**Background**

A university biomechatronics lab teaches balance control. It needs a powered ankle prosthesis, with foot, shin and moving toes, that stands and sways on a bench under a test load. Nobody will wear it or walk on it. The lab's rig loads it from above through a standard prosthetic adapter.

**Goals**

- Carry 900 N, a person's weight, pressed down the shin, and hold it while swaying. The load may wander over the foot.
- Tilt at the ankle by at least 15 degrees forward and back and 9 degrees to each side, each taken alone, at 50 degrees a second or more.
- Stay up under load when the supply fails or someone stops it. A stop control must be within reach of a palm on the product itself.
- Report how the load is shared between heel and forefoot, left and right. Any one contact must bear the full 900 N.
- Have two separately driven toes. Each reaches the floor, presses on it with at least 1 N, lifts its nose 40 mm clear and turns its tip through at least 50 degrees. The toes feel the floor; they need not carry weight.

**Constraints**

- Upright, it fits within 520 mm high, 270 mm long and 150 mm wide, and weighs at most 4 kg.
- The adapter has four M6 screws on a 36 mm square.
- The supply is 24 V, 10 A, from the bench. A data cable runs to the rig's computer.
- Use is indoors, dry, in sessions of an hour or so.
- An ankle drive can be exchanged with hand tools while the leg stays standing.
- About five are built a year by a small mechatronics prototype shop. It makes no moulds or dies, and one person assembles each leg.

The designer's answer:

**Where 900 N can go**

The foot can only push back inside its own contacts, so I place those first. Two lie 43 mm behind the ankle and 25 mm to each side, two 52 mm ahead and 41 mm to each side. With the whole load on the front pair, the ankle must hold 900 N × 0.052 m = 47 N m of pitch. With all of it on one front contact, 900 × 0.041 = 37 N m of roll comes on top. Standing upright is easier: the adapter's middle lies 23 mm behind the ankle, which makes 20 N m.

**Two rods behind the calf**

A gearbox on each ankle axis would put one drive on top of the other at the joint, where only 22 mm separates the shin from the ankle plate. One linear drive for pitch and another for roll would fit, but the pitch drive alone would need 47 / 0.043 = 1,090 N. I hang two equal actuators side by side instead. Together they pitch the ankle, in opposition they roll it, and each needs only 545 N for the pitch case.

Each has a 36 mm brushless motor with a 5.8 to 1 gearbox, 0.37 N m rated and 0.59 N m peak, on an 8 × 2.5 mm ball screw. At 90 % efficiency that gives 0.37 × 2π × 0.9 / 0.0025 = 837 N rated and 1,335 N peak, at 43 mm/s. A sliding screw at about 40 % would hold without a brake, but gives only some 370 N from the same motor. The ball screw runs back under load, so a spring-applied 0.14 N m brake sits behind each motor. Through gear and screw it holds 0.14 × 5.8 × 2π / 0.0025 = 2,040 N.

The lever behind the ankle has a window. Below 28 mm the rated force can't hold 47 N m; above 49 mm the ankle is slower than 50 degrees a second. I take 43 mm. At 20 degrees of tilt it shrinks to about 40 mm, which still gives 67 N m. The actuators stand 58 mm apart, which leaves 7 mm between their 51 mm flanges. The worst corner, one front contact, asks 545 + 37 / 0.058 = about 1,180 N of one rod with the leg upright. The leg's own 29 N brings that to about 1,220 N. Leaning 11 degrees to that side shortens the levers a little and asks about 1,260 N. This corner sets the gears: at 5.2 to 1 the same motor gives 1,199 N at most, and the ankle could give way.

Barrels, collars, guide tubes and glands are turned from 6061; the rods are 7075. A printed shoe on the ball nut runs in a keyed liner and stops the rod from spinning. Hall switches outside the aluminium barrel mark both ends and mid-stroke.

**The joint between them**

A ball joint would leave the leg free to twist, so I use a universal joint: a 42CrMo4 cross block between two yokes, on two hardened 4 mm pins 6 mm apart in height. Each pin rocks in two dry wrapped bushes 4 mm long. With the load on the front pair, the rods pull 1,090 N and the joint carries 1,990 N. That is 1,990 / (2 × 4 × 4) = 62 MPa against 140 allowed. The rest is for twist, which the pitch bushes take as a couple about 10 mm apart.

Roll has its own steel stop at 11 degrees, before the rod ends bind at about 13. The stop arm's toe lies on the pitch axis, so it lands at the same roll angle whatever the pitch: on the ankle plate one way, under a steel hook the other. Peak roll torque, 2 × 1,335 × 0.029 = 77 N m, and up to 38 N m from one front contact make 115 N m, at 25 mm or more at most 4.6 kN there. Under the hook, up to 42 mm out and 21 mm from the middle of the arm's leg, it bends that leg with 115 × 21 / 42 = 58 N m. That makes about 400 MPa; the arm's steel is quenched and tempered and yields above 650.

The ankle plate is milled 7075, 12 mm thick, with two lugs for the lower rod ends. These hang on M4 screws, 7 mm outside the lug: 1,335 N × 7 mm = 9.3 N m. A steel spacer with a spigot takes the side force. Its clamped ring, 7 to 11 mm across, stays shut to about 12 N m if the class 12.9 screw is tightened to 4.5 N m (6.5 kN). That torque has to be kept.

**Shin and foot**

At five a year without moulds, the large hollow pieces are printed in PA12 powder. Metal goes where screws pull hard. A 7075 pivot block carries both upper rod ends and the two rear adapter screws, so the rods' force goes straight to the adapter. The front two screws enter aluminium bushes drawn down into steel nuts.

The shin has a hollow front rib for cables and a wing to each side. It parts 100 mm above the ankle plate, so that a key reaches the yoke's screw from above, and again at 229 mm, so that the calf and its actuators are finished on the bench.

The foot is a stiff shell on four aluminium pucks with rubber treads. Each puck presses on a 1,000 N film sensor. A full rubber sole would carry load past the sensors, so the sole pads are 1 mm thick and stay 2 mm off the floor. Over the front sensors the shell's floor rises from 6 to about 15 mm toward the wall, to lead one puck's load into it.

**Toes that feel**

A plain hinge would have to swing through the full 50 degrees. I use a crossed four-bar of printed links: 29 degrees of crank turn the tip by about 63. The price is more pins and more friction. A 22 mm gear motor lies in each toe's slot and drives the crank through steel mitre gears at 0.24 N m. Near the floor the nose drops 25 mm for 10 degrees (0.175 rad) of crank, so it presses with about 0.24 × 0.175 / 0.025 = 1.7 N. The crank lands on a stop 10 degrees down, well short of the dead point at 37.

**Power, stop and leads**

The supply enters low in the back of the shin. The stop button stands out of the heel, which doesn't move. One of its contacts cuts the motors' supply and the other feeds only the brakes, so a back-driven motor can't keep them released. A 10 ohm resistor on the pivot block takes up braking energy in short bursts: 26.5² / 10 = 70 W, on a part rated at 50 W. How long a burst may last has to be worked out from its pulse rating.

The main board sits under the cap, close to the upper pivots, where the actuators' leads move least. A second board in the heel serves toes and sensors. Two cables run down the rib and pass the ankle in a slack loop.

**Putting it together**

Forefoot and heel are built apart, their leads plugged, and then joined. The ankle follows, then the lower block, the lower shank and the calf with its actuators. The main board and cap close it. To change an actuator I unscrew the rig's adapter, which covers the cap, and prop the leg where it stands. Then I take off the cap, unplug three leads, draw one screw at the lug and one bolt at the top, both from outside, and bring the lower end out behind the heel.

**Check against the brief**

- 900 N: met at rated force with the load on both front contacts (at most about 600 N a rod, the leg's own weight included). On one front contact one rod needs 1,220 N upright and 1,260 N at full roll toward that contact. Standing still there is met by calculation, as the brakes set and hold 2,040 N. Swaying there is within the peak of 1,335 N but above the rated 837 N, so the motors' heat allows it for seconds at a time and (837 / 1,260)² = 44 % of the time at most. The controller counts that heat from the current; before a motor gets too hot, it stops the sway and sets the brakes. Swaying there without a pause is missed, and so, narrowly, is swaying on one heel contact: 929 × (0.043 / 0.086 + 0.025 / 0.058) = about 865 N upright. For that, both ankle motors and their drivers must give 1,260 × 0.0025 / (2π × 0.9) = 0.56 N m continuously instead of 0.37, at the same speed. That costs length, mass and current, and the lug screws and the roll stop have to be worked out again for the new peak. The model doesn't have such motors and drivers. The printed shin's joints and creep are to be tested. That the foot's printed floor bears the whole load on one puck isn't shown; its stress and creep have to be worked out.
- Tilt: met, 20 degrees of pitch and 11 of roll, each alone. They share the strokes, so full pitch leaves only about 2 degrees of roll before the end switches.
- Speed: met, 57 degrees a second in pitch and 85 in roll.
- Holding when stopped: met by calculation, 2,040 N against 1,260; to be tested. The stop within a palm's reach: met, a 30 mm head at the heel's back, 40 mm above the floor.
- Load sharing: four sensors, each rated 1,000 N against about 930 with the leg's own weight, a narrow margin. Swaying adds to that; the peak has to be worked out, and stronger sensors chosen if it passes 1,000 N. Calibration is to be tested.
- Toes: met by calculation, with 1.7 N, the nose 56 mm up and 63 degrees of turn. Friction is to be tested. An encoder on each crank's shaft shows where the floor stops the nose; telling that from friction is to be tested too. With all the load on one front contact the floor bends and uses up the mitre gears' backlash. The toe may then bind, which stays open: the bend has to be worked out, and the floor stiffened or the gears given more play to suit.
- Size: met with the present motors, 463 mm high, 239 long over the stop button and 127 wide. Longer motors have 57 mm of height left.
- Mass: 2.95 kg estimated against 4, with the present motors; to be weighed.
- Adapter and data: met, with four metal M6 seats and a USB-C socket.
- Supply: met with the present motors, 8.5 A with every drive at peak. The two ankle motors take 7.2 A of that at 0.59 N m each. Within 10 A they could take 8.7, so the drivers must limit stronger ones to about 0.59 × 8.7 / 7.2 = 0.71 N m.
- Exchange of a drive: to be tested. Hand tools do, but the rig's adapter must come off first, and the way out behind the heel has to be tried.
- Hour-long sessions: motor and driver temperatures are to be tested. The ankle joint has no seal, which suits only a clean, dry bench.

design.py (build123d, millimetres) builds the pieces and their assembly, and ends with product, the parts list, where each made piece names the folder of its shop programs. Its other words: bodies: what moves as one, the first standing still; joins: how the copies of a body hold; joints: a tree, each at 0 in the pose drawn; stops: copies that meet at the end of a range; loops: pins that close a linkage; couples: gears, screws, belts and cables; cables: drawn only; order: each copy with the way it comes from, and how far; show: about six seconds of the product at work; carries: the load of its use; yearly: how many are made in a year; spec: the ratings, loads, sizes and flows of such a product; drives: what moves each axis; balances: it walks, flies, swims or balances. Part 1 of 4:

FILE: design.py
import functools
import math

from build123d import *


SIDES = (-1, 1)  # right, left; of each pair, copy 1 is the right one
FIT = 0.2  # play between printed pieces
BOND = 0.1  # room for the epoxy round a pin, bush or magnet in a printed piece
NUT_ROOM = 0.6  # under a nut of plate stock in its printed slot; the screw draws it up to the roof
PRESS = 0.02  # a seat is reamed so much under its m6 pin
CLEAR = {2.5: 2.9, 3: 3.4, 4: 4.5, 5: 5.5, 6: 6.6}  # clearance holes
CSK_HEAD = {3: 6.72, 4: 8.96, 5: 11.2}  # ISO 10642
INSERT_LEN = {2.5: 4, 3: 5, 4: 6, 5: 8}
PCB = 1.6

# ---- Foot: x from the ankle, z from the floor
PAD, PAD_T = 3, 1  # the foot stands on its four pucks alone; the pads cover the sensors' tails, 2 clear of the floor
PUCK_D, PUCK_BUTTON, PUCK_STEP, TREAD_T = 18, 14, 0.5, 1  # a rigid puck with a rubber tread, whose button presses on the sensor
PUCK_RIM, PUCK_RIM_H = 22.4, 1.5  # the rim round each puck takes the floor's shear off the sensor
FOOT_TOP, FOOT_WALL = 78, 4
FLOOR_TOP = PAD + FOOT_WALL
FOOT_ROWS = [  # x, top, half-width of the top, shoulder height, half-width at the shoulder and at the sole
    (-58, 79, 35, 69, 39, 39),
    (-30, 79, 35.5, 69, 40, 41),
    (-8, 79, 35.5, 65, 43.5, 49),
    (7, 78.5, 36, 65, 44, 50),
    (19, 75, 37, 65, 44, 50),
    (29, 71, 39, 60, 47, 51),
    (35, 69, 41, 52, 55, 56),
    (42, 66.5, 44, 46, 61, 61.5),
    (55, 62, 51, 45, 62, 62.5),
    (70, 54.5, 54.5, 44, 62.5, 63),
    (85, 46, 57.5, 43, 63, 63.5),
    (94, 42, 58, 39, 63, 63.5),
]
SOLE_EDGE = 1.5
HEEL_BACK, HEEL_HALF, HEEL_CORNER, HEEL_CREASE = -55, 37, 12, (-35, 40)
HEEL_CUP = [(-3, 41), (-14, 48), (-26, 50), (-39, 47), (-50, 39), (-57, 21), (-59, 0)]  # half the plan of the bulge round the heel
HEEL_CUP_TOP, HEEL_CUP_BEVEL, HEEL_CUP_ROUND, HEEL_CUP_BLEND = 45, 2.5, 4, 8
SEAM = [(-27, 80), (-15, 73), (-9, 60), (-6, 42), (1, 25), (14, 16), (28, 11), (34, 2)]  # heel block to midfoot, seen from the side
BAY_BACK, BAY_HALF, BAY_MOUTH = -49, 35, 32
ROOF_END, WALL_END, RIB_END, RIB_START = 55, 85, 92, -32
ROOF_UNDER = [(-30, 74), (6, 74), (30, 66.5), (56, 58)]
FORE_BAY = [(30, BAY_HALF), (42, 49.6), (ROOF_END + 1, 51.4)]
JOIN_SCREWS = [(x, s * 29.5) for s in SIDES for x in (12, 26)]
JOIN_FOOT_X, JOIN_FOOT_IN, JOIN_FOOT_Z = (6, 31), 24.5, (FLOOR_TOP, 27)
SENSORS = [(x, s * y, s * turn) for x, y, turn in ((-43, 25, -90), (52, 41, 180)) for s in SIDES]  # x, y and the way of the tail; each lies beside a wall
SENSOR_D, SENSOR_T, SENSOR_TAIL, TAIL_W, SENSOR_SLOT = 18, 0.5, 13.5, 7, (5, 9)  # the slot lets the sensor's plug through
SENSOR_BEDS = [((BAY_BACK - 1, -32), (20, BAY_HALF + 1)), ((42, ROOF_END + 7), (36, 53))]  # x and y of the thick floor over the sensors
BED_TOP = FLOOR_TOP + 2.5
HAUNCH_TOP = 20  # the forefoot's beds rise toward the walls, into which they lead the pucks' load
HEEL_PAD = [(-51, 13), (-35, 13), (-30, 18), (-30, 43), (-6, 44)]
FORE_PAD = [(33, 48), (40, 48), (40, 33), (45, 28.5), (62, 28.5), (62, 4), (89, 5)]
PAD_HOLE = 7.5  # for a key to the motor holders' screws
NUT_BAR, HEEL_NUT_TOP = (10, 26, 5), 70  # tapped steel bars that spread a screw's pull in the printed pieces
STOP_AT, STOP_PANEL, STOP_FLAT, STOP_ROOM = (-54.5, 18, 40), 3, 23, 26  # the stop button stands out of the heel's back, which doesn't move

# ---- Ankle plate and universal joint
PLATE_TOP, PLATE_T, PLATE_BACK, PLATE_FRONT, PLATE_W, PLATE_R, PLATE_EDGE = 90, 12, -54.5, 9, 72, 6, 3
LEVER, TRACK = 43, 29  # the lower eyes: behind the ankle, and to each side
LUG_L, LUG_IN, LUG_OUT, LUG_H, LUG_EDGE, LUG_ROOT, LUG_R = 12, 12, 22, 16, 3, 2, 1
SPACER_SPIGOT, SPACER_SPIGOT_L, SPACER_SEAT = 7, 2.5, 3
PLATE_SCREWS = [(-LEVER, 0), (-16, -23.5), (-16, 23.5)]
PLATE_SLOT_X, PLATE_SLOT_L, PLATE_SLOT_W, PLATE_SLOT_R = -29.5, 11, 26, 4
YOKE_FOOT, YOKE_D, YOKE_FLARE = 12, 14, (2.5, 5.5)  # the ears stand out 1 a side beyond the stem, to take their bushes
YOKE_AXIS, YOKE_ROOT, YOKE_GAP, EAR_R, EAR_ROOT = 9, 3.4, 6.3, 4, 1
STUD_D, STUD_PLAIN, STUD_LEN, STUD_LEAD = 8, 10, 24, 0.4
CLOCK_D, CLOCK_AT, CLOCK_L, CLOCK_REACH, KEYWAY_W = 3, 6, 8, 5.8, 3.05  # clocking pin and its keyway in the plate
CROSS_L, CROSS_W, CROSS_R, CROSS_OFFSET, ANKLE_PIN = 8, 6.2, 1, 6, 4
ANKLE_BUSH, ANKLE_BUSH_L, ANKLE_PIN_L = 5.5, 4, 16  # each pin is fast in the cross block and rocks in two wrapped bushes, ISO 3547
FORK_W, FORK_GAP, FORK_POCKET, FORK_R, FORK_EAR_R, FORK_CHEEK = 14, CROSS_L + 0.1, 8.8, 1.6, 3, 0.5  # the yokes clear each other to 19 degrees of roll
YOKE_HEAD, YOKE_HEAD_R, YOKE_TAP = (14, 22, 12), 3, 11  # the upper yoke's head in the lower block
PITCH_Z = PLATE_TOP + YOKE_AXIS
LEAN = 0.7

# ---- Roll stop, left of the ankle: z from the top of the ankle plate
ROLL_STOP = 11  # the arm's toe lies on the pitch axis; one way it lands on the plate, the other way under the hook, whatever the pitch
ARM_T, ARM_EDGE, ARM_CORNER, ARM_LEG, ARM_HEEL, ARM_REACH = 8, 3, 3.5, (15, 27), (25, 18), 45
ARM_TOP, ARM_ROOF, ARM_TAP, ARM_WELL = 70, 10, 11, 11
HOOK_T, HOOK_R, HOOK_THROAT, HOOK_NOSE, HOOK_CORNER = 6, 16, -10, 6.5, 1
HOOK_BACK = [(HOOK_NOSE, 29), (0, 32), (-12, 31), (-22, 20), (-25, 4), (-37.5, 0), (-37.5, -12), (-2.5, -12), (-2.5, -2.5), (HOOK_THROAT, 4)]
HOOK_SCREWS, HOOK_TAP = [(-9, -6), (-31, -6)], 11.5

# ---- Shank: z from the top of the ankle plate
BLOCK_BOTTOM = 22
BLOCK_NECK, BLOCK_TOP, TAPER_START, SPLIT, TRAY, BAND_TOP, CAP_TOP = 38, 100, 113, 229, 345, 355, 372.5
BLOCK_PLAN = [(27, 13.5), (10, 31), (-7, 31), (-18, 13.5)]
BLOCK_FOOT = [(12, 7), (4, 16), (-4, 16), (-10, 7)]
BLOCK_FLOOR, SPIGOT_L, SPIGOT_FRONT = 10, 32, 21
BLOCK_SCREWS = [(13, s * 19.5) for s in SIDES]
RIB_HALF, WING_HALF, RIB_BACK, RIB_WALL = 13.5, 7, -16, 3.5
RIB_FRONT, WING_TIP = (27, 47), (31.5, 58)  # at the taper's start and at the tray
WING_SLOT_W, WING_SLOT = 6, (185, 323)
FLOOR_COVE, CEILING_COVE = 5, 6
ARCH_R, ARCH_T = 18, 6
SIDE_SCREW_Z, SIDE_SCREW_SEAT = 221, 43.3
TENON_L, TENON_FRONT, TENON_ROOT, TENON_WAY, SLOT_BRIDGE = 45, 26, 12, (7.5, 23), 10
TRAY_PLAN = [(47, 13.5), (-3, 58), (-54, 58)]
CAP_PLAN = [(31, 6), (-9, 42), (-54, 42)]
TRAY_FLOOR, TRAY_WALL, CAP_ROOF, CAP_LIP = 3.5, 3, 4, 2
PIVOT_X, PIVOT_Z, PIVOT_BOSS, PIVOT_SEAT, PIVOT_RECESS, SLEEVE_D = -39, 352, 7.5, 55, 14.5, 8
EYE_POCKET = (-50, -22, 23, 35)  # x and y of the way for each upper eye and its leads
ADAPTER_X, ADAPTER_SQUARE, COLUMN_D = -27, 36, 14  # four M6 on a 36 mm square, for a prosthetic adapter
ADAPTER_HOLES = [(ADAPTER_X + i * ADAPTER_SQUARE / 2, s * ADAPTER_SQUARE / 2) for i in SIDES for s in SIDES]
POST_D, POST_TAP, ADAPTER_BUSH_D, ADAPTER_BUSH_L, ADAPTER_FLANGE = 10, 12, 9, 44, 2  # the adapter is screwed to metal at all four
ADAPTER_STUD, ADAPTER_STUD_L, ADAPTER_FLATS = 8, 11, 12  # each front seat is screwed through its column into a steel nut
SEAT_NUT, SEAT_NUT_TOP, CORBEL_UNDER, CORBEL_HALF = (18, 6), 336, 325, 30
PIVOT_BLOCK_X, PIVOT_BLOCK_Z, PIVOT_BLOCK_HALF, PIVOT_NOSE, PIVOT_TAP = (-50.5, -32), (346, 358), 23.5, 8, 15
BLOCK_SCREW_X, WEB_HALF, WEB_FOOT, WEB_STEP = ADAPTER_HOLES[0][0], 6, 275, (317, 304)  # one screw from below ties the pivot block into the web, in line with the rear seats
WEB_PLATE = (18, 2 * WEB_HALF, 4)
DUMP_AT, DUMP_TAP = (-37.2, 4), 7  # the braking resistor's screw in the pivot block
CAP_SCREW_Y, CAP_SCREW_Z = 41, 360.5
INLET_Z = 130  # low in the back of the shank
CABLE_WELL = (25, 40)
TRUNK_EXIT_Z, TRUNK_HOLE, TRUNK_D, TRUNK_APART = 54, 15, 3, 2  # the hole lets the plugs of the foot's cable and the stop button's through

# ---- Actuator: z along it, from the centre of the lower eye, at mid-stroke
STROKE, SCREW_LEAD, GEAR_RATIO = 36, 2.5, 5.8
LOW_EYE = dict(bore=4, ball=9.5, wide=7, head=13, ring=5, reach=22)  # miniature series, M4
TOP_EYE = dict(bore=6, ball=12.7, wide=9, head=20, ring=6.75, reach=30.5)  # ISO 12240-4, its stud cut from 36
EYE_STUD = (12.5, 47.5)
ADAPTER_Z, ADAPTER_COLLAR, ADAPTER_TAP = (36.5, 61), 9, 12
ROD_D, ROD_BORE, ROD_END, ROD_PIN_Z, ROD_PIN, ROD_PIN_TURN = 16, 10, 41.5, 55, 4, -45
ROD_HEAD_D, ROD_HEAD, ROD_TOP = 20, 127.1, 138  # the head lands on the gland before the shoe's keys reach their floor
GLAND_END, GLAND_TOP, GLAND_THREAD, BUSH_D, BUSH_L = 97, 109, 22, 18, 8
GUIDE_D, GUIDE_BORE, GUIDE_END, LIP_D, LIP_TOP = 25, 21, 101, 27, (107, 109)
GUIDE_BANDS, BAND_W, BAND_DEPTH = [(101.8, LIP_D), (105, LIP_D), (124.5, GUIDE_D), (129, GUIDE_D)], 1.1, 0.6
BARREL_D, BARREL_END, BARREL_THREAD, BARREL_TAP = 40, 139, 36, 8
PLUG_FLANGE, PLUG_FLOOR, PLUG_TOP, PLUG_BORE = 137.5, 140, 146, 33
FLANGE_D, FLANGE_Z, COLLAR_Z, HOUSING_Z, HOUSING_FLANGE, CLAMP_T = 51, 240.5, 247.5, 254.5, 257, 1.5
FLANGE_PCD, FLANGE_SCREWS, REGISTER_D, REGISTER_H = 46, 6, 39, 1.5
HOUSING_D, HOUSING_TOP, BRIDGE_UNDER, BRIDGE_TOP, BRIDGE_W, POST_T, GUSSET = 41, 296.5, 313, 324, 21, 7, 14
NUT_D, NUT_L, NUT_FLATS, NOSE_D, NOSE_L = 17.5, 16, 16, 15, 7.5  # miniature ball nut with an M15 x 1 nose
SCREW_D, SCREW_TIP, TIP_D, TIP_L, JOURNAL_D, TANG_D, TANG_W, TANG_Z = 8, 110, 5, 5, 6, 5, 3, (199.5, 203.5)  # the bearings' nut, 5.19 inside, passes over the tang
TIP_CLIP_Z = SCREW_TIP - TIP_L - 0.7
SHOE_D, SHOE_TOP, KEY_W, KEY_H, KEY_REACH, MAGNET_REACH, MAGNET_L, LINER_D = 20.6, 163, 5.6, 4.5, 12.7, 15.7, 4, 32.6
RETAINER_Z, WEB_Z, WEB_TOP, WEB_HOLE, BEARING_D, BEARING_W = 181.5, 183.5, 197, 14, 17, 6  # pair of 706 bearings
MOTOR_FACE, MOTOR_D, GEARBOX_L, CAN_L, MOTOR_BORE = 216.5, 36, 26.5, 36, 36.6
BRAKE_D, BRAKE_L = 32, 14
WEB_PIN, WEB_PIN_L, WEB_PIN_AT = 2, 20, (14, 0)  # lines up retainer, web and bell
MOTOR_PCD, MOTOR_BOSS, MOTOR_SHAFT, MOTOR_SHAFT_L = 28, 22, 8, 12  # face of a 36 mm planetary gear motor
COUPLING_D, COUPLING_Z, COUPLING_SCREW_Z = 16, (200, 213.5), 209.5
ROTOR_D, MAGNET_Z, ENCODER_Z, ENCODER_SCREWS = 3, 303.5, 311, [(s * 8, s * 9.5) for s in SIDES]
LEAD_SLOT, LEAD_GROOVE = (9.5, 15.7, 8.6), (19, 2)  # in the housing, for the motor's and the brake's leads with their plugs
LIMIT_X, LIMIT_T, LIMIT_SIZE, LIMIT_Z, LIMIT_LEAD = 21.4, 1, (62, 9), 160.75, 2.2  # outside the barrel, on the side that faces the other actuator
COVER_W, COVER_X, COVER_WALL, COVER_TOP, COVER_WAY, COVER_PEG, COVER_PEG_Z = 12.4, 26.6, 1.2, 228, 3.2, 3, 212
CLIP_TURN, CLIP_Z, CLIP_AT = 30, (268, 276), 22.2  # the housing's clips for the limit lead

# ---- Toes: x along the toe, y outward and z up, from the toe shaft
TOE_AT, SPLAY = (73, 33, 40), 7.5
SLOT_IN, SLOT_OUT, SLOT_FLOOR_END = -26.5, 20.5, -8
AXLE, KNUCKLE, TIP_PIN = (0, -31), (45, -6), (43, -32)
SHAFT_D, SHAFT_FLAT, SHAFT_ENDS, SHAFT_JOURNAL, LINK_PIN = 4, 1.5, (-30.3, 30), 3, 3
CLIPS, CLIP_T, CLIP_GROOVE = (-10.8, 10.2, 19.8), 0.6, 3.2  # DIN 6799
AXLE_L = 60
HUB_R, BAR_H, CRANK_W, EAR_Y, POST_Y, ROCKER_Y = 4, 6.5, 6, (3.3, 10.7), (5, 10), (11, 16)
POST_HUB_R, TOE_STOP, STOP_SPAN = 3.5, 10, (7, 14)
TIP_RIDGE = 0.35  # the slope at which the tip's two halves meet along its top
TIP_ROWS = [  # x, half-width, underside, widest line, top
    (47, 10.5, -30, -24, -11),
    (54, 14.5, -32, -24, -10.5),
    (63, 16.5, -32.5, -24, -11.5),
    (72, 15, -32, -24, -14.5),
    (79, 11.5, -29.5, -24, -18),
    (83.5, 6, -26.5, -24, -21),
    (85, 1.5, -24.7, -24, -23.2),
]
MITRE_Y, MODULE, TEETH, FACE_W, MITRE_BACK, MITRE_HUB, MITRE_SCREW = -11, 1, 14, 3.2, 12.8, 11, 10.4
HOLDER_FRONT, HOLDER_L, HOLDER_W, HOLDER_TOP, HOLDER_WALL, HOLDER_SCREWS = -13.5, 24, 26, 9.5, 3, (-21, -32)
RAIL_W, RAIL_H = 2, 2.5  # the rim on the midfoot's floor that locates each holder
STEADY_L, STEADY_TOP = 5, 32  # a pad on the rib keeps each holder from leaning into the mesh as the floor bends
TOE_MOTOR_D, TOE_GEARBOX_L, TOE_CAN_L, TOE_PCD, TOE_BOSS, TOE_SHAFT_L = 22, 21.7, 32, 17, 12, 12
TOE_ENCODER_D, TOE_ENCODER_T = 12, 2.5

# ---- Boards and their plugs
MAIN_Z, FOOT_BOARD_Z = 351, 11
BOARD_HOLE, ENCODER_HOLE, COLUMN_HOLE = 2.7, 2.5, COLUMN_D + 1
HALL_AT = STROKE / 2 + 2  # the end switches lie beyond the stops, so that they trip between full pitch and the stop
MAIN_PLAN = [(24, 26), (-1, 48), (-21.5, 48), (-21.5, 23), (-30.5, 22)]
MAIN_HOLES = [(-19, 0), (11, -30), (11, 30)]
FOOT_BOARD = (-46, -4, 32)
FOOT_HOLES = [(x, s * 27.5) for s in SIDES for x in (-41, -8.5)]
ENCODER_BOARD = (-11.5, 11.5, 13)
PLUGS = {"XH": (2.5, 4.9, 5.8, 9.8), "PH": (2, 3.9, 4.5, 8), "SH": (1, 3, 4.3, 2.9), "MF": (3, 6.7, 9.9, 5.6)}  # JST, and Molex Micro-Fit: pitch, length over the end pins, depth, mated height
PLUG_NOSE = {"SH": 1.8, "MF": 7}  # side entry: how far the plug stands out of its header
MAIN_PLUGS = {  # series, ways, x, y, turn; on each board, leads of different kinds have different plugs
    "J1": ("MF", 2, 19, 5.5, 90), "J2": ("PH", 4, 18.6, -15.1, 0), "J3": ("XH", 6, -17.5, -35, 90), "J4": ("XH", 6, -17.5, 35, 90),
    "J5": ("PH", 7, -27, -10.5, 90), "J6": ("PH", 7, -27, 10.5, 90), "J7": ("PH", 6, 10.5, 14, -90), "J8": ("PH", 2, -20, -8, 90), "J9": ("PH", 2, -20, 8, 90),
    "J10": ("XH", 2, 11, -23.15, 0),
}
FOOT_PLUGS = {
    "J1": ("PH", 6, -30, 0, 90), "J2": ("XH", 2, -15, -12, 90), "J3": ("XH", 2, -15, 12, 90), "J4": ("PH", 3, -8, -4.6, 90), "J5": ("PH", 3, -8, 4.6, 90),
    "J6": ("PH", 2, -8, -12.7, 90), "J7": ("PH", 2, -8, 12.7, 90), "J8": ("PH", 2, -8, -19.8, 90), "J9": ("PH", 2, -8, 19.8, 90),
}
PEG_D, PEG_AHEAD = 3, 0.35  # the hole under the Micro-Fit header
USB_SHELL, USB_MOUTH, USB_TONGUE = (8.94, 7.35, 3.26), (8.34, 6.2, 2.56), (6.7, 4.5, 0.7)  # USB-C: width, depth, height
USB_ALONG, USB_WINDOW = 21.3, (13.5, 7.5)  # on the main board's left front edge; the window takes the standard's largest plug, 12.35 x 6.5
LAMP_AT, LIGHT_PIPE, LIGHT_PIPE_Z = (-10, 45.7), (3, 16), 354.5
ENCODER_PLUGS = {"J1": ("SH", 7, 8.5, 0, 90), "J2": ("SH", 4, -8.5, 0, -90)}
ENCODER_HOLES = [(x, -y) for x, y in ENCODER_SCREWS]  # the board hangs face down

# ---- Supply socket GX16, as sold
SOCKET_PINS, SOCKET_PC, SOCKET_PIN_D = 4, 7.6, 1.5
SOCKET_THREAD, SOCKET_FRONT, SOCKET_INSIDE = 16, 11.5, 13.2
SOCKET_FLANGE, SOCKET_FLANGE_T, SOCKET_BACK, SOCKET_CUP = 19, 2.5, 7.5, 4.5
SOCKET_NUT, SOCKET_NUT_T = 18, 2

# ---- Stop button 16 mm, as sold
STOP_THREAD, STOP_THREAD_L, STOP_COLLAR, STOP_COLLAR_H, STOP_NUT_H, STOP_NUT_AT = 16, 9.5, 20, 5, 4, 2
STOP_HEAD, STOP_HEAD_H, STOP_RISE, STOP_STEM, STOP_TRAVEL = 30, 14, 27, 0.82 * STOP_THREAD, 4
STOP_COUPLING, STOP_DEEP, STOP_BLOCK, STOP_TAB = 6, 28, (8.8, 17.8), (2.8, 0.5, 6)
STOP_TAB_PITCH = STOP_BLOCK[1] - 1.6 * STOP_TAB[0]

# ---- Braking resistor TO-220, as sold
DUMP_BODY, DUMP_HOLE, DUMP_HOLE_AT, DUMP_LEG, DUMP_PITCH = (10.4, 16.2, 3.2), 3.2, 3.7, (0.8, 4, 0.5), 5.08

# ---- The cranks' spring pins, as sold
SPRING_PIN_D = 1.5  # nominal diameter: that of the drilled hole
SPRING_PIN_L = 8  # length
SPRING_PIN_WALL = 0.3  # wall thickness
SPRING_PIN_CHAMFER = 0.35  # length of the tapered ends
SPRING_PIN_SLOT = 0.18  # slot width, fitted

# ---- Where the frames lie
CROSS = Pos(0, 0, PITCH_Z) * Rot(0, LEAN, 0)
SHANK = CROSS * Pos(0, 0, -YOKE_AXIS)
REACH = (SHANK * Pos(PIVOT_X, 0, PIVOT_Z)).position - Vector(-LEVER, 0, PITCH_Z)
EYE_TO_EYE = REACH.length
ACTUATOR = {s: Pos(-LEVER, s * TRACK, PITCH_Z) * Rot(0, math.degrees(math.atan2(REACH.X, REACH.Z)), 0) for s in SIDES}
TOE = {s: Pos(TOE_AT[0], s * TOE_AT[1], TOE_AT[2]) * Rot(0, 0, s * SPLAY) for s in SIDES}
STOP = Pos(*STOP_AT) * Rot(0, -90, 0)
USB_EDGE = (Vector(MAIN_PLAN[1]) - Vector(MAIN_PLAN[0])).normalized()
USB_TURN = math.degrees(math.atan2(USB_EDGE.Y, USB_EDGE.X))
USB_PORT = Pos(Vector(MAIN_PLAN[0]) + USB_EDGE * USB_ALONG) * Pos(0, 0, MAIN_Z + PCB + USB_SHELL[2] / 2) * Rot(0, 0, USB_TURN)  # the socket's mouth in the shank; the plug comes from -y
FLIP = Rot(180, 0, 0)
LOW = (Align.CENTER, Align.CENTER, Align.MIN)
HIGH = (Align.CENTER, Align.CENTER, Align.MAX)


def outward(s):
    """Turns z to point out of side s."""
    return Rot(-90 * s, 0, 0)


def on_toe(s, y, at=(0, 0)):
    """A place on one of a toe's pivots, y outward from its middle, with z along the pivot."""
    return TOE[s] * Pos(at[0], s * y, at[1]) * outward(s)


def toe_motor(s):
    """The face of a toe motor, with z along its shaft and the flat upward."""
    return TOE[s] * Pos(HOLDER_FRONT - HOLDER_WALL, s * MITRE_Y, 0) * Rot(0, 90, 0) * Rot(0, 0, 180)


def ring(pcd, count, start):
    return [(pcd / 2 * math.cos(a), pcd / 2 * math.sin(a)) for a in (math.radians(start + 360 * k / count) for k in range(count))]


def taper(ends, z):
    """A size of the shank that grows evenly from the taper's start to the tray."""
    return ends[0] + (ends[1] - ends[0]) * (z - TAPER_START) / (TRAY - TAPER_START)


def both(half):
    """An outline that is symmetric about the x axis, from its left half."""
    return [*half, *((x, -y) for x, y in reversed(half) if y)]


def outline(points, plane=Plane.XY, grow=0, radius=0):
    area = sum(a[0] * b[1] - a[1] * b[0] for a, b in zip(points, [*points[1:], points[0]]))
    with BuildSketch(plane) as sketch:
        Polygon(*(points if area > 0 else points[::-1]), align=None)
        if grow:
            offset(amount=grow, kind=Kind.INTERSECTION)
        if radius:
            fillet(sketch.vertices(), radius)
    return sketch.sketch


def level(z):
    return Plane.XY.offset(z)


def section(outside, inside=None):
    """The half section of a turned piece, from its outside and its bore as (radius, z), both upward."""
    points = [*outside, *reversed(inside or [(0, outside[0][1]), (0, outside[-1][1])])]
    return outline([p for k, p in enumerate(points) if p != points[k - 1]], Plane.XZ)


def cuboid(xs, ys, zs, mode=Mode.ADD):
    with Locations((sum(xs) / 2, sum(ys) / 2, sum(zs) / 2)):
        Box(abs(xs[1] - xs[0]), abs(ys[1] - ys[0]), abs(zs[1] - zs[0]), mode=mode)


def bore(places, d, depth):
    """Holes that run down the z of each place."""
    with Locations(*places):
        Cylinder(d / 2, depth, align=HIGH, mode=Mode.SUBTRACT)


def boss(places, d, height):
    with Locations(*places):
        Cylinder(d / 2, height, align=LOW)


def countersink(places, d, depth, above=0):
    """Seats for ISO 10642 screws whose heads are flush with each place."""
    head, hole = CSK_HEAD[d] / 2, CLEAR[d] / 2
    bore(places, CLEAR[d], depth)
    with Locations(*places):
        Cone(hole, head, head - hole, align=HIGH, mode=Mode.SUBTRACT)
        if above:
            Cylinder(head, above, align=LOW, mode=Mode.SUBTRACT)


def insert_seat(places, d, beyond=3):
    """Holes for heat-set inserts, with room for the screw's tip."""
    bore(places, d + 1, INSERT_LEN[d])
    bore(places, d + 0.4, INSERT_LEN[d] + beyond)


def lead_in(places, d, edge=0.4):
    """A chamfer at the mouth of each hole that runs down the z of a place."""
    with Locations(*places):
        Cone(d / 2, d / 2 + edge, edge, align=HIGH, mode=Mode.SUBTRACT)


def eased(rows, count):
    """Rows at even steps, on curves that pass through the given ones and never overshoot them."""
    steps = [math.dist(a, b) for a, b in zip(rows, rows[1:])]
    rates = [[(v - u) / h for u, v in zip(a, b)] for a, b, h in zip(rows, rows[1:], steps)]
    slopes = [rates[0], *([2 * p * q / (p + q) if p * q > 0 else 0 for p, q in zip(a, b)] for a, b in zip(rates, rates[1:])), rates[-1]]
    for i in range(count):
        s, k = i * sum(steps) / (count - 1), 0
        while k < len(steps) - 1 and s > steps[k]:
            s, k = s - steps[k], k + 1
        t, h = s / steps[k], steps[k]
        yield [(1 + 2 * t) * (1 - t) ** 2 * a + t * (1 - t) ** 2 * h * p + t * t * (3 - 2 * t) * b + t * t * (t - 1) * h * q for a, b, p, q in zip(rows[k], rows[k + 1], slopes[k], slopes[k + 1])]


# ---------------------------------------------------------------- Foot


def toe_plan(s, points):
    """Points of a toe's frame, in the foot's plan."""
    return [tuple((TOE[s] * Pos(x, s * y)).position)[:2] for x, y in points]


def holder_screws(s):
    return [TOE[s] * Pos(x, s * MITRE_Y, PAD - TOE_AT[2]) * FLIP for x in HOLDER_SCREWS]


def sensor_places():
    """Each force sensor's middle on the sole, with x along its tail."""
    return [Pos(x, y, PAD) * Rot(0, 0, turn) for x, y, turn in SENSORS]


def sensor_seats(places):
    """A rim for the puck, a recess for the film and its tail, and a slot through the floor."""
    rims = [place * Pos(0, 0, -PUCK_RIM_H) for place in places]
    boss(rims, PUCK_RIM, FOOT_WALL)
    bore([rim * FLIP for rim in rims], SENSOR_D + 2 * FIT, PUCK_RIM_H + SENSOR_T)
    with Locations(*rims):
        Box(SENSOR_TAIL, TAIL_W + 2 * FIT, PUCK_RIM_H + SENSOR_T, align=(Align.MIN, Align.CENTER, Align.MIN), mode=Mode.SUBTRACT)
        with Locations((SENSOR_TAIL, 0, 0)):
            Box(*SENSOR_SLOT, PUCK_RIM_H + 12, align=LOW, mode=Mode.SUBTRACT)


def cup_plan(z, inset=0):
    """The plan of the bulge round the heel, drawn in by so much."""
    long, wide = -HEEL_CUP[-1][0], max(y for _, y in HEEL_CUP)
    with BuildSketch(level(z)) as plan:
        with BuildLine():
            rim = Spline(*((x * (1 - inset / long), y * (1 - inset / wide)) for x, y in both(HEEL_CUP)))
            Line(rim @ 1, rim @ 0)
        make_face()
    return plan.sketch


@functools.cache
def foot_shell():
    """The hollow skin from which heel block and midfoot are cut."""
    with BuildPart() as foot:
        for x, top, crown, shoulder, wide, sole in eased(FOOT_ROWS, 26):
            half = [(sole - SOLE_EDGE, PAD - 1), (sole, PAD + SOLE_EDGE), (wide, shoulder), (crown, top)]
            with BuildSketch(Plane.YZ.offset(x)):
                Polygon(*half, *((-y, z) for y, z in reversed(half)), align=None)
        loft()
        with BuildSketch(level(PAD)) as plan:
            Polygon(*both([(100, 70), (0, 70), HEEL_CREASE, (HEEL_BACK, HEEL_HALF)]), align=None)
            fillet(plan.vertices().group_by(Axis.X)[0], HEEL_CORNER)
        extrude(amount=FOOT_TOP - PAD, mode=Mode.INTERSECT)
        with BuildPart() as cup:
            extrude(cup_plan(PAD), HEEL_CUP_TOP - PAD, dir=(0, 0, 1))
            chamfer(cup.edges().filter_by(GeomType.BSPLINE).group_by(Axis.Z)[-1], HEEL_CUP_BEVEL)
            fillet(cup.edges().filter_by(GeomType.BSPLINE).group_by(Axis.Z)[0], HEEL_CUP_ROUND)
        turns = [math.radians(a) for a in range(15, 91, 15)]  # the blend from its ledge up into the heel's sides
        loft([cup_plan(HEEL_CUP_TOP - 0.5 + HEEL_CUP_BLEND * (1 - math.cos(a)), HEEL_CUP_BEVEL + HEEL_CUP_BLEND * math.sin(a)) for a in turns])
        # the bay for board and motors
        with BuildPart(mode=Mode.SUBTRACT):
            extrude(outline(both([*FORE_BAY[::-1], (BAY_BACK + 6, BAY_HALF), (BAY_BACK, BAY_HALF - 6)]), level(FLOOR_TOP)), FOOT_TOP)
            extrude(outline([(BAY_BACK - 1, 0), (ROOF_END + 1, 0), *ROOF_UNDER[::-1], (BAY_BACK - 1, ROOF_UNDER[0][1])], Plane.XZ), 70, both=True, mode=Mode.INTERSECT)
            loft([outline([(-w, 0), (w, 0), (w, z), (c, 75), (-c, 75), (-w, z)], Plane.YZ.offset(x)) for x, w, z, c in ((BAY_BACK - 2, 37, 64, 30), (26, 38, 60, 26), (42, 52, 52, 22), (ROOF_END + 2, 53, 56.5, 40))], ruled=True, mode=Mode.INTERSECT)
    return foot.part


def behind_seam():
    with BuildPart() as room:
        with BuildSketch(Plane.XZ):
            with BuildLine():
                Spline(*SEAM)
                Polyline(SEAM[-1], (-70, SEAM[-1][1]), (-70, SEAM[0][1]), SEAM[0])
            make_face()
        extrude(amount=80, both=True)
    return room.part


def make_heel_block():
    with BuildPart() as heel:
        add(foot_shell())
        add(behind_seam(), mode=Mode.INTERSECT)
        extrude(outline(both([(0, BAY_MOUTH - 2), (BAY_BACK + 6, BAY_MOUTH - 2), (BAY_BACK + 1, BAY_MOUTH - 7)]), level(FOOT_TOP - 8)), 10, mode=Mode.SUBTRACT)  # open under the plate
        extrude(outline(both([(-12, BAY_HALF), (-20, 42.5), (-33, 42), (-43, BAY_HALF)]), level(FLOOR_TOP + 3), radius=3), HEEL_CUP_TOP - FLOOR_TOP - 8, mode=Mode.SUBTRACT)  # the bulge is hollow
        x, (long, wide, thick) = PLATE_SCREWS[0][0], NUT_BAR
        front = x + long / 2 + 1
        extrude(outline([(BAY_BACK - 2, FOOT_TOP), (front, FOOT_TOP), (front, FOOT_TOP - 16), (BAY_BACK - 2, FOOT_TOP - 28)], Plane.XZ), wide / 2 + 5, both=True)  # corbel for the rear plate screw
        cuboid((x - long / 2 - BOND, front), (-wide / 2 - BOND, wide / 2 + BOND), (HEEL_NUT_TOP - thick - NUT_ROOM, HEEL_NUT_TOP), Mode.SUBTRACT)
        bore([Pos(x, 0, FOOT_TOP)], CLEAR[5], 22)
        for s in SIDES:
            cuboid(SENSOR_BEDS[0][0], [s * y for y in SENSOR_BEDS[0][1]], (FLOOR_TOP - 1, BED_TOP))
        sensor_seats(sensor_places()[:2])
        boss([Pos(x, y, FLOOR_TOP) for x, y in FOOT_HOLES], 7, FOOT_BOARD_Z - FLOOR_TOP)
        insert_seat([Pos(x, y, FOOT_BOARD_Z) for x, y in FOOT_HOLES], 2.5, 1.5)
        countersink([Pos(x, y, PAD) * FLIP for x, y in JOIN_SCREWS], 4, FOOT_WALL + 1)
        bore([STOP * FLIP], STOP_FLAT, STOP_COLLAR_H)  # seat of the stop button
        bore([STOP], STOP_THREAD + FIT, STOP_PANEL)
        bore([STOP * Pos(0, 0, -STOP_PANEL)], STOP_ROOM, STOP_THREAD_L)
    return heel.part


def make_midfoot():
    with BuildPart() as mid:
        add(foot_shell())
        for s in SIDES:  # the feet for the heel's screws are one with the walls, down to the seam
            cuboid(JOIN_FOOT_X, (s * JOIN_FOOT_IN, s * (BAY_HALF + 2)), JOIN_FOOT_Z)
        add(behind_seam(), mode=Mode.SUBTRACT)
        for s in SIDES:
            slot = toe_plan(s, [(-30, SLOT_IN), (40, SLOT_IN), (40, SLOT_OUT), (-30, SLOT_OUT)])
            with BuildPart(mode=Mode.SUBTRACT):
                extrude(outline(slot, level(FLOOR_TOP)), FOOT_TOP)
                cuboid((0, ROOF_END), (-70, 70), (0, 100), Mode.SUBTRACT)
            extrude(outline(toe_plan(s, [(SLOT_FLOOR_END, SLOT_IN), (40, SLOT_IN), (40, SLOT_OUT), (SLOT_FLOOR_END, SLOT_OUT)])), FLOOR_TOP + 1, mode=Mode.SUBTRACT)
            cuboid((WALL_END, 100), (s * 30, s * 70), (0, 60), Mode.SUBTRACT)
            extrude(outline([(WALL_END - 3, s * 65), (WALL_END + 1, s * 61), (WALL_END + 1, s * 65)]), 60, mode=Mode.SUBTRACT)
        with BuildSketch():  # the rib's round nose
            with Locations((RIB_END + 6, 0)):
                Rectangle(20, 30)
            with Locations((RIB_END - 20, 0)):
                Circle(20, mode=Mode.SUBTRACT)
        extrude(amount=60, mode=Mode.SUBTRACT)
        rib = toe_plan(1, [(-19, SLOT_IN), (RIB_START, SLOT_IN)])
        with BuildPart():  # the rib runs on under the roof
            extrude(outline(both(rib), level(FLOOR_TOP)), FOOT_TOP)
            extrude(outline([(30, 0), (60, 0), *((x, z + 1) for x, z in ROOF_UNDER[:1:-1])], Plane.XZ), 20, both=True, mode=Mode.INTERSECT)
        for s in SIDES:
            bore([on_toe(s, SLOT_OUT + 20)], 2 * SHAFT_D + BOND, 20)  # outer bush
            bore([on_toe(s, SLOT_IN)], 2 * SHAFT_JOURNAL + BOND, 4)  # inner bush
            bore([on_toe(s, SLOT_IN)], SHAFT_D, 5)
            lead_in([on_toe(s, SLOT_IN, AXLE)], SHAFT_D + FIT)
            bore([on_toe(s, SLOT_OUT + 20, AXLE)], SHAFT_D + FIT, SLOT_OUT + 20 - SHAFT_ENDS[0] + FIT)
            countersink(holder_screws(s), 3, FOOT_WALL + 1)
            cuboid(JOIN_FOOT_X, (s * JOIN_FOOT_IN, s * (BAY_HALF - FIT)), JOIN_FOOT_Z)  # foot for the heel's screws
            (x0, x1), (y0, y1) = SENSOR_BEDS[1]
            bed = [(y0, FLOOR_TOP - 1), (y1, FLOOR_TOP - 1), (y1, HAUNCH_TOP), (y0, BED_TOP)]
            extrude(outline([(s * y, z) for y, z in bed], Plane.YZ.offset(x0)), x1 - x0)
            back, half = HOLDER_FRONT - HOLDER_L - BOND, HOLDER_W / 2 + BOND
            rim = [(HOLDER_FRONT, half), (back, half), (back, -half), (HOLDER_FRONT, -half), (HOLDER_FRONT, SLOT_IN - MITRE_Y - 1), (back - RAIL_W, SLOT_IN - MITRE_Y - 1), (back - RAIL_W, half + RAIL_W), (HOLDER_FRONT + 2, half + RAIL_W)]
            extrude(outline(toe_plan(s, [(x, MITRE_Y + y) for x, y in rim]), level(FLOOR_TOP - 1)), RAIL_H + 1)
            steady = [(HOLDER_FRONT, SLOT_IN - 1), (HOLDER_FRONT, MITRE_Y - half), (HOLDER_FRONT - STEADY_L, MITRE_Y - half), (HOLDER_FRONT - STEADY_L, SLOT_IN - 1)]
            extrude(outline(toe_plan(s, steady), level(FLOOR_TOP)), STEADY_TOP - FLOOR_TOP)
        sensor_seats(sensor_places()[2:])
        insert_seat([Pos(x, y, FLOOR_TOP) * FLIP for x, y in JOIN_SCREWS], 4)
        boss([Pos(x, y, FOOT_TOP - 13) for x, y in PLATE_SCREWS[1:]], 12, 13)
        for x, y in PLATE_SCREWS[1:]:
            cuboid((x, x + 14), (y - 5, y + 5), (FOOT_TOP - 13, FOOT_TOP - 1))
        insert_seat([Pos(x, y, FOOT_TOP) for x, y in PLATE_SCREWS[1:]], 5, 2)
        bore([Pos(0, 0, FOOT_TOP)], 17, 14)  # room for the yoke's nut
    return mid.part


def make_heel_pad():
    with BuildPart() as pad:
        extrude(outline(both(HEEL_PAD), radius=3), PAD_T)
    return pad.part


def make_fore_pad():
    with BuildPart() as pad:
        extrude(outline(both(FORE_PAD), radius=1.5), PAD_T)
        bore([Pos(*toe_plan(s, [(x, MITRE_Y)])[0], PAD_T) for s in SIDES for x in HOLDER_SCREWS], PAD_HOLE, PAD_T)
    return pad.part


PUCK_H = PAD - TREAD_T
PUCK_OUT = [(PUCK_D / 2, 0), (PUCK_D / 2, PUCK_H - PUCK_STEP), (PUCK_BUTTON / 2, PUCK_H - PUCK_STEP), (PUCK_BUTTON / 2, PUCK_H - 0.2), (PUCK_BUTTON / 2 - 0.2, PUCK_H)]


def make_puck():
    with BuildPart() as puck:
        revolve(section(PUCK_OUT), Axis.Z)
    return puck.part


def make_puck_tread():
    with BuildPart() as tread:
        boss([Pos()], PUCK_D, TREAD_T)
    return tread.part


def nut_bar(hole):
    with BuildPart() as bar:
        with BuildSketch():
            RectangleRounded(*NUT_BAR[:2], 1)
            if hole:
                Circle(hole / 2, mode=Mode.SUBTRACT)
        extrude(amount=NUT_BAR[2])
    return bar.part


def make_heel_nut():
    return nut_bar(5)


# ---------------------------------------------------------------- Ankle

LUG_FACES = [Pos(-LEVER, s * LUG_OUT, YOKE_AXIS) * outward(s) for s in SIDES]
HOOK_FACES = [Pos(x, PLATE_W / 2, z) * outward(1) for x, z in HOOK_SCREWS]


def make_ankle_plate():
    with BuildPart() as plate:
        with BuildSketch():
            with Locations(((PLATE_BACK + PLATE_FRONT) / 2, 0)):
                RectangleRounded(PLATE_FRONT - PLATE_BACK, PLATE_W, PLATE_R)
        extrude(amount=-PLATE_T)
        fillet(plate.edges().group_by(Axis.Z)[-1], PLATE_EDGE)
        with BuildSketch():
            with Locations(*((-LEVER, s * (LUG_IN + LUG_OUT) / 2) for s in SIDES)):
                RectangleRounded(LUG_L, LUG_OUT - LUG_IN, LUG_R)
        extrude(amount=LUG_H)
        top = plate.faces().filter_by(Plane.XY).sort_by(SortBy.AREA)[-2]
        fillet([e for w in top.inner_wires() for e in w.edges()], LUG_ROOT)
        for way in SIDES:
            x = -LEVER + way * LUG_L / 2
            extrude(outline([(x, LUG_H - LUG_EDGE), (x, LUG_H), (x - way * LUG_EDGE, LUG_H)], Plane.XZ), PLATE_W, both=True, mode=Mode.SUBTRACT)
        with BuildSketch():
            with Locations((PLATE_SLOT_X, 0)):
                RectangleRounded(PLATE_SLOT_L, PLATE_SLOT_W, PLATE_SLOT_R)
        extrude(amount=-PLATE_T, mode=Mode.SUBTRACT)
        countersink([Pos(x, y) for x, y in PLATE_SCREWS], 5, PLATE_T)
        bore([Pos()], STUD_D, PLATE_T)
        lead_in([Pos()], STUD_D, STUD_LEAD)
        cuboid((0, CLOCK_REACH), (-KEYWAY_W / 2, KEYWAY_W / 2), (-PLATE_T, 0), Mode.SUBTRACT)  # keyway
        bore(LUG_FACES, 4, LUG_OUT - LUG_IN)
        bore(LUG_FACES, SPACER_SPIGOT, SPACER_SEAT)
        bore(HOOK_FACES, 5, HOOK_TAP)
        bore(HOOK_FACES, 4.2, HOOK_TAP + 1.5)
    return plate.part


YOKE_OUT = [(STUD_D / 2 - 0.8, -STUD_LEN), (STUD_D / 2, 0.8 - STUD_LEN), (STUD_D / 2, -STUD_PLAIN), (STUD_D / 2 - 0.015, -STUD_PLAIN), (STUD_D / 2 - 0.015, 0),
            (YOKE_FOOT / 2, 0), (YOKE_FOOT / 2, YOKE_FLARE[0]), (YOKE_D / 2, YOKE_FLARE[1]), (YOKE_D / 2, YOKE_AXIS + EAR_R)]


def make_yoke():
    with BuildPart() as yoke:
        revolve(section(YOKE_OUT), Axis.Z)
        with BuildSketch(Plane.XZ) as ears:
            with Locations((0, YOKE_ROOT + 6)):
                Rectangle(30, 12)
            with Locations((0, YOKE_ROOT)):
                SlotCenterToCenter(2 * (YOKE_AXIS - YOKE_ROOT), 2 * EAR_R, rotation=90, mode=Mode.SUBTRACT)
            fillet([v for v in ears.vertices().group_by(Axis.Y)[0] if abs(v.X) < YOKE_D / 2], EAR_ROOT)
        extrude(amount=YOKE_D, both=True, mode=Mode.SUBTRACT)
        cuboid((-YOKE_D, YOKE_D), (-YOKE_GAP / 2, YOKE_GAP / 2), (YOKE_ROOT, 20), Mode.SUBTRACT)
        bore([Pos(0, YOKE_D, YOKE_AXIS) * outward(1)], ANKLE_BUSH, 2 * YOKE_D)
        bore([Pos(YOKE_D, 0, -CLOCK_AT) * Rot(0, 90, 0)], CLOCK_D - PRESS, 2 * YOKE_D)
    return yoke.part


PITCH_BORE, ROLL_BORE = Pos(0, CROSS_W / 2, 0) * outward(1), Pos(CROSS_L / 2, 0, CROSS_OFFSET) * Rot(0, 90, 0)
CROSS_ENDS = (-CROSS_L / 2, CROSS_OFFSET + CROSS_W / 2)


def make_cross_block():
    with BuildPart() as cross:
        with BuildSketch(level(CROSS_ENDS[0])):
            RectangleRounded(CROSS_L, CROSS_W, CROSS_R)
        extrude(amount=CROSS_ENDS[1] - CROSS_ENDS[0])
        bore([PITCH_BORE], ANKLE_PIN - PRESS, CROSS_W)
        bore([ROLL_BORE], ANKLE_PIN - PRESS, CROSS_L)
    return cross.part


FORK_L, FORK_TOP = FORK_GAP + 2 * ANKLE_BUSH_L, BLOCK_BOTTOM - YOKE_AXIS - CROSS_OFFSET
FORK_BORE = Pos(FORK_L / 2, 0, 0) * Rot(0, 90, 0)


def make_upper_yoke():
    """The roll pin's axis is x."""
    with BuildPart() as yoke:
        with BuildSketch(level(FORK_CHEEK)):
            RectangleRounded(FORK_L, FORK_W, YOKE_HEAD_R)
        extrude(amount=FORK_TOP - FORK_CHEEK)
        with BuildPart() as ears:
            cuboid((-FORK_L / 2, FORK_L / 2), (-EAR_R, EAR_R), (-EAR_R, FORK_CHEEK))
            fillet(ears.edges().filter_by(Axis.X).group_by(Axis.Z)[0], FORK_EAR_R)
            cuboid((-FORK_GAP / 2, FORK_GAP / 2), (-FORK_W, FORK_W), (-EAR_R, FORK_CHEEK), Mode.SUBTRACT)
        with BuildSketch(level(EAR_R)):
            RectangleRounded(FORK_GAP, FORK_POCKET, FORK_R)
        extrude(amount=FORK_CHEEK - EAR_R, mode=Mode.SUBTRACT)
        with BuildSketch(level(FORK_TOP)):
            RectangleRounded(*YOKE_HEAD[:2], YOKE_HEAD_R)
        extrude(amount=YOKE_HEAD[2])
        chamfer(yoke.edges().group_by(Axis.Z)[-1], 0.5)
        bore([FORK_BORE], ANKLE_BUSH, FORK_L)
        bore([Pos(0, 0, FORK_TOP + YOKE_HEAD[2])], 6, YOKE_TAP)
        bore([Pos(0, 0, FORK_TOP + YOKE_HEAD[2])], 5, FORK_TOP + YOKE_HEAD[2])
    return yoke.part


def on_toe_face(y, roll, height):
    """The point at y on a face of the stop arm that lies level at this height once the shank has rolled so far to the left."""
    axis, a = YOKE_AXIS + CROSS_OFFSET, math.radians(roll)
    return y, axis + (height - axis + y * math.sin(a)) / math.cos(a)


TOE_UNDER_HOOK = YOKE_AXIS + ARM_EDGE + math.sqrt((HOOK_R - ARM_EDGE) ** 2 - (ARM_T / 2 - ARM_EDGE) ** 2)  # its two rounded edges touch the hook's arc
ARM_PROFILE = [(ARM_LEG[0], ARM_TOP), (ARM_LEG[0], ARM_HEEL[1]), *(on_toe_face(y, ROLL_STOP, 0) for y in (ARM_HEEL[0], ARM_REACH)),
               *(on_toe_face(y, -ROLL_STOP, TOE_UNDER_HOOK) for y in (ARM_REACH, ARM_LEG[1])), (ARM_LEG[1], ARM_TOP)]
ARM_Y = sum(ARM_LEG) / 2
ARM_END = Pos(ARM_Y, ARM_TOP, ARM_T / 2) * outward(1)


def stop_arm_blank():
    with BuildPart() as blank:
        extrude(outline(ARM_PROFILE, radius=ARM_CORNER), ARM_T)
    return blank.part


def make_stop_arm():
    """Lies flat: x is outward from the ankle, y upward."""
    with BuildPart() as arm:
        add(stop_arm_blank())
        fillet(arm.edges().filter_by(Plane.XY), ARM_EDGE)
        bore([ARM_END], 5, ARM_TAP)
        bore([ARM_END], 4.2, ARM_TAP + 2)
    return arm.part


def stop_hook_blank():
    jaw = [(x, YOKE_AXIS + math.sqrt(HOOK_R ** 2 - x ** 2)) for x in (HOOK_THROAT, 0, HOOK_NOSE)]
    with BuildPart() as blank:
        with BuildSketch() as profile:
            with BuildLine():
                Polyline(jaw[2], *HOOK_BACK, jaw[0])
                ThreePointArc(*jaw)
            make_face()
            fillet(profile.vertices().filter_by(lambda v: v.X < HOOK_NOSE - 1), 3 * HOOK_CORNER)
            fillet(profile.vertices().group_by(Axis.X)[-1], HOOK_CORNER / 2)
        extrude(amount=HOOK_T, dir=(0, 0, 1))
    return blank.part


def make_stop_hook():
    """Lies flat, its outer face on z = 0; the jaw is an arc about the pitch axis."""
    with BuildPart() as hook:
        add(stop_hook_blank())
        countersink([Pos(x, z) * FLIP for x, z in HOOK_SCREWS], 5, HOOK_T)
    return hook.part


def tube(d, hole, length, edge=0.3):
    """Outside and bore of a sleeve with broken edges."""
    return [(d / 2 - edge, 0), (d / 2, edge), (d / 2, length - edge), (d / 2 - edge, length)], [(hole / 2, 0), (hole / 2, length)]

SPACER_L = TRACK - LOW_EYE["wide"] / 2 - LUG_OUT
SPIGOT_R = SPACER_SPIGOT / 2 - 0.01
HEEL_SPACER = [(SPIGOT_R - 0.3, -SPACER_SPIGOT_L), (SPIGOT_R, 0.3 - SPACER_SPIGOT_L), (SPIGOT_R, 0), (5.5, 0), (5.5, 1.2), (3.2, SPACER_L)], [(2.05, -SPACER_SPIGOT_L), (2.05, SPACER_L)]  # the spigot takes the rod's force and the clamped flange its moment; narrow where the eye tilts
OUTER_SLEEVE = tube(SLEEVE_D, 6.1, PIVOT_SEAT - TRACK - TOP_EYE["wide"] / 2, 0.2)
STUD_ROOT, FLANGE_UNDER = ADAPTER_STUD_L - ADAPTER_BUSH_L, -CAP_ROOF - ADAPTER_FLANGE
ADAPTER_BUSH = [(ADAPTER_STUD / 2 - 0.8, -ADAPTER_BUSH_L), (ADAPTER_STUD / 2, 0.8 - ADAPTER_BUSH_L), (ADAPTER_STUD / 2, STUD_ROOT), (ADAPTER_BUSH_D / 2, STUD_ROOT + 0.5), (ADAPTER_BUSH_D / 2, FLANGE_UNDER),
                (COLUMN_D / 2, FLANGE_UNDER), (COLUMN_D / 2, -CAP_ROOF), (POST_D / 2, -CAP_ROOF), (POST_D / 2, -0.3), (POST_D / 2 - 0.3, 0)]


def make_heel_spacer():
    with BuildPart() as spacer:
        revolve(section(*HEEL_SPACER), Axis.Z)
    return spacer.part


def make_outer_sleeve():
    with BuildPart() as sleeve:
        revolve(section(*OUTER_SLEEVE), Axis.Z)
    return sleeve.part


def make_adapter_bush():
    """A front seat of the adapter: its flange presses on the column, and its stud pulls on the nut below."""
    with BuildPart() as bush:
        revolve(section(ADAPTER_BUSH), Axis.Z)
        for s in SIDES:
            cuboid((-COLUMN_D, COLUMN_D), (s * ADAPTER_FLATS / 2, s * COLUMN_D), (FLANGE_UNDER, 0), Mode.SUBTRACT)
        bore([Pos()], 6, POST_TAP)
        bore([Pos()], 5, POST_TAP + 2)
    return bush.part


def seat_nut(hole):
    with BuildPart() as nut:
        with BuildSketch():
            RectangleRounded(SEAT_NUT[0], SEAT_NUT[0], 1)
            if hole:
                Circle(hole / 2, mode=Mode.SUBTRACT)
        extrude(amount=SEAT_NUT[1])
    return nut.part


def make_seat_nut():
    return seat_nut(ADAPTER_STUD)


def make_web_plate():
    with BuildPart() as plate:
        with BuildSketch():
            RectangleRounded(*WEB_PLATE[:2], 1)
            Circle(CLEAR[6] / 2, mode=Mode.SUBTRACT)
        extrude(amount=WEB_PLATE[2])
    return plate.part


EYE_FACE = TRACK - TOP_EYE["wide"] / 2
PIVOT_FACES = [Pos(PIVOT_X, s * EYE_FACE, PIVOT_Z) * outward(s) for s in SIDES]


def make_pivot_block():
    """Leads both actuators' force straight into the adapter's rear screws."""
    bottom, top = PIVOT_BLOCK_Z
    with BuildPart() as block:
        cuboid(PIVOT_BLOCK_X, (-PIVOT_BLOCK_HALF, PIVOT_BLOCK_HALF), PIVOT_BLOCK_Z)
        boss([place * FLIP for place in PIVOT_FACES], PIVOT_NOSE, EYE_FACE - PIVOT_BLOCK_HALF)
        boss([Pos(x, y, top) for x, y in ADAPTER_HOLES[:2]], POST_D, CAP_TOP - top)
        posts = [Pos(x, y, CAP_TOP) for x, y in ADAPTER_HOLES[:2]]
        for places, depth in ((posts, POST_TAP), (PIVOT_FACES, PIVOT_TAP)):
            bore(places, 6, depth)
            bore(places, 5, depth + 2)
        bore([Pos(BLOCK_SCREW_X, 0, top)], 6, top - bottom)
        bore([Pos(*DUMP_AT, top)], 3, DUMP_TAP)
        bore([Pos(*DUMP_AT, top)], 2.5, DUMP_TAP + 2)
    return block.part


# ---------------------------------------------------------------- Shank

ROOM_BACK, ROOM_HALF = RIB_BACK + RIB_WALL, RIB_HALF - RIB_WALL
TRUNK_EXIT, TRUNK_WALL = Pos(BLOCK_PLAN[-1][0], 0, TRUNK_EXIT_Z) * Rot(0, -90, 0), ROOM_BACK - BLOCK_PLAN[-1][0]
INLET_SEAT = Pos(ROOM_BACK, 0, INLET_Z) * Rot(0, -90, 0)
YOKE_SCREW_Z = BLOCK_BOTTOM + YOKE_HEAD[2] + BLOCK_FLOOR


def rib_room(front, z, grow=0):
    return outline(both([(front, ROOM_HALF), (ROOM_BACK, ROOM_HALF)]), level(z), grow, 2)


def cross_section(z):
    front, tip = taper(RIB_FRONT, z), taper(WING_TIP, z)
    return outline(both([(front, RIB_HALF), (WING_HALF, RIB_HALF), (WING_HALF, tip), (-WING_HALF, tip), (-WING_HALF, RIB_HALF), (RIB_BACK, RIB_HALF)]), level(z))


def pocket_cove(s, z, way):
    """The fillet where a front pocket meets its floor (way 1) or its ceiling (way -1)."""
    r, nose, short = (FLOOR_COVE, 3, 0.6) if way > 0 else (CEILING_COVE, 0, 9)
    with BuildPart() as cove:
        for plane, wall, out, run in ((Plane.YZ, s * RIB_HALF, s, (1, 0, 0)), (Plane.XZ, WING_HALF, 1, (0, s, 0))):
            with BuildSketch(plane):
                with Locations((wall + out * (r - 1) / 2, z + way * r / 2)):
                    Rectangle(r + 1, r)
                with Locations((wall + out * r, z + way * r)):
                    Circle(r, mode=Mode.SUBTRACT)
            extrude(amount=70, dir=run)
        plan = lambda front, tip: [(0, s * 13), (front, s * 13), (front, s * RIB_HALF), (WING_HALF + nose, s * tip), (0, s * tip)]
        loft([outline(plan(taper(RIB_FRONT, h) - 0.05, taper(WING_TIP, h) - short), level(h)) for h in sorted((z, z + way * r))], ruled=True, mode=Mode.INTERSECT)
    return cove.part


def wing_slots():
    with BuildSketch(Plane.YZ) as slots:
        with Locations(*((s * (RIB_HALF + WING_SLOT_W / 2), sum(WING_SLOT) / 2) for s in SIDES)):
            SlotOverall(WING_SLOT[1] - WING_SLOT[0], WING_SLOT_W, rotation=90)
    return slots.sketch


def make_lower_block():
    with BuildPart() as block:
        loft([outline(both(BLOCK_FOOT), level(BLOCK_BOTTOM)), outline(both(BLOCK_PLAN), level(BLOCK_NECK))], ruled=True)
        extrude(outline(both(BLOCK_PLAN), level(BLOCK_NECK)), BLOCK_TOP - BLOCK_NECK)
        extrude(rib_room(SPIGOT_FRONT, YOKE_SCREW_Z), BLOCK_TOP, mode=Mode.SUBTRACT)
        loft([rib_room(SPIGOT_FRONT, BLOCK_TOP - 1), rib_room(SPIGOT_FRONT, BLOCK_TOP, 0.6)], mode=Mode.SUBTRACT)
        extrude(outline([(-4, -14), (6, -14), (6, -27), (-4, -27)], level(YOKE_SCREW_Z), radius=2), BLOCK_TOP, mode=Mode.SUBTRACT)
        with BuildSketch(level(BLOCK_BOTTOM)):  # socket for the stop arm
            with Locations((0, ARM_Y)):
                RectangleRounded(ARM_T + FIT, ARM_LEG[1] - ARM_LEG[0] + FIT, ARM_EDGE + BOND)
        extrude(amount=ARM_TOP - BLOCK_BOTTOM, mode=Mode.SUBTRACT)
        bore([Pos(0, ARM_Y, BLOCK_TOP)], CLEAR[5], BLOCK_TOP - ARM_TOP)
        bore([Pos(0, ARM_Y, BLOCK_TOP)], ARM_WELL, BLOCK_TOP - ARM_TOP - ARM_ROOF)
        insert_seat([Pos(x, y, BLOCK_TOP) for x, y in BLOCK_SCREWS], 5)
        with BuildSketch(level(BLOCK_BOTTOM)):  # socket for the upper yoke's head
            RectangleRounded(YOKE_HEAD[0] + FIT, YOKE_HEAD[1] + FIT, YOKE_HEAD_R + BOND)
        extrude(amount=YOKE_HEAD[2], mode=Mode.SUBTRACT)
        bore([Pos(0, 0, YOKE_SCREW_Z)], CLEAR[6], BLOCK_FLOOR)
        bore([TRUNK_EXIT], TRUNK_HOLE, TRUNK_WALL + 1)  # the cables to the foot leave here
    return block.part


def side_screw(s):
    return Pos(0, s * SIDE_SCREW_SEAT, SIDE_SCREW_Z) * outward(s)


def make_lower_shank():
    with BuildPart() as shank:
        loft([cross_section(TAPER_START), cross_section(SPLIT)], ruled=True)
        extrude(outline(both(BLOCK_PLAN), level(BLOCK_TOP)), TAPER_START - BLOCK_TOP)
        add([pocket_cove(s, TAPER_START, 1) for s in SIDES])
        loft([rib_room(SPIGOT_FRONT, BLOCK_TOP - SPIGOT_L, -0.8), rib_room(SPIGOT_FRONT, BLOCK_TOP - SPIGOT_L + 1, -FIT), rib_room(SPIGOT_FRONT, BLOCK_TOP, -FIT)], ruled=True)
        loft([rib_room(taper(RIB_FRONT, z) - RIB_WALL, z) for z in (TAPER_START + 4, SPLIT - TENON_L - 2)], mode=Mode.SUBTRACT)
        extrude(rib_room(TENON_FRONT, SPLIT), -TENON_L - 4, mode=Mode.SUBTRACT)  # socket for the tenon
        loft([rib_room(TENON_FRONT, SPLIT - 1), rib_room(TENON_FRONT, SPLIT, 0.6)], mode=Mode.SUBTRACT)
        extrude(rib_room(SPIGOT_FRONT - 1, BLOCK_TOP - SPIGOT_L, -3), SPIGOT_L + 20, mode=Mode.SUBTRACT)
        extrude(wing_slots(), WING_HALF, both=True, mode=Mode.SUBTRACT)
        boss([Pos(0, s * (RIB_HALF - 1), SIDE_SCREW_Z) * outward(s) for s in SIDES], SLOT_BRIDGE, WING_SLOT_W + 2)  # the side screws clamp through these
        countersink([Pos(x, y, TAPER_START) for x, y in BLOCK_SCREWS], 5, TAPER_START - BLOCK_TOP, FLOOR_COVE)
        countersink([side_screw(s) for s in SIDES], 5, SIDE_SCREW_SEAT - 5, 3)
        bore([INLET_SEAT * FLIP], SOCKET_THREAD + FIT, RIB_WALL)  # seat of the supply socket
        bore([INLET_SEAT], SOCKET_FLANGE + 2 * FIT, SOCKET_FLANGE_T)
    return shank.part


def cap_screw(s):
    return Pos(TRAY_PLAN[-1][0], s * CAP_SCREW_Y, CAP_SCREW_Z) * Rot(0, -90, 0)
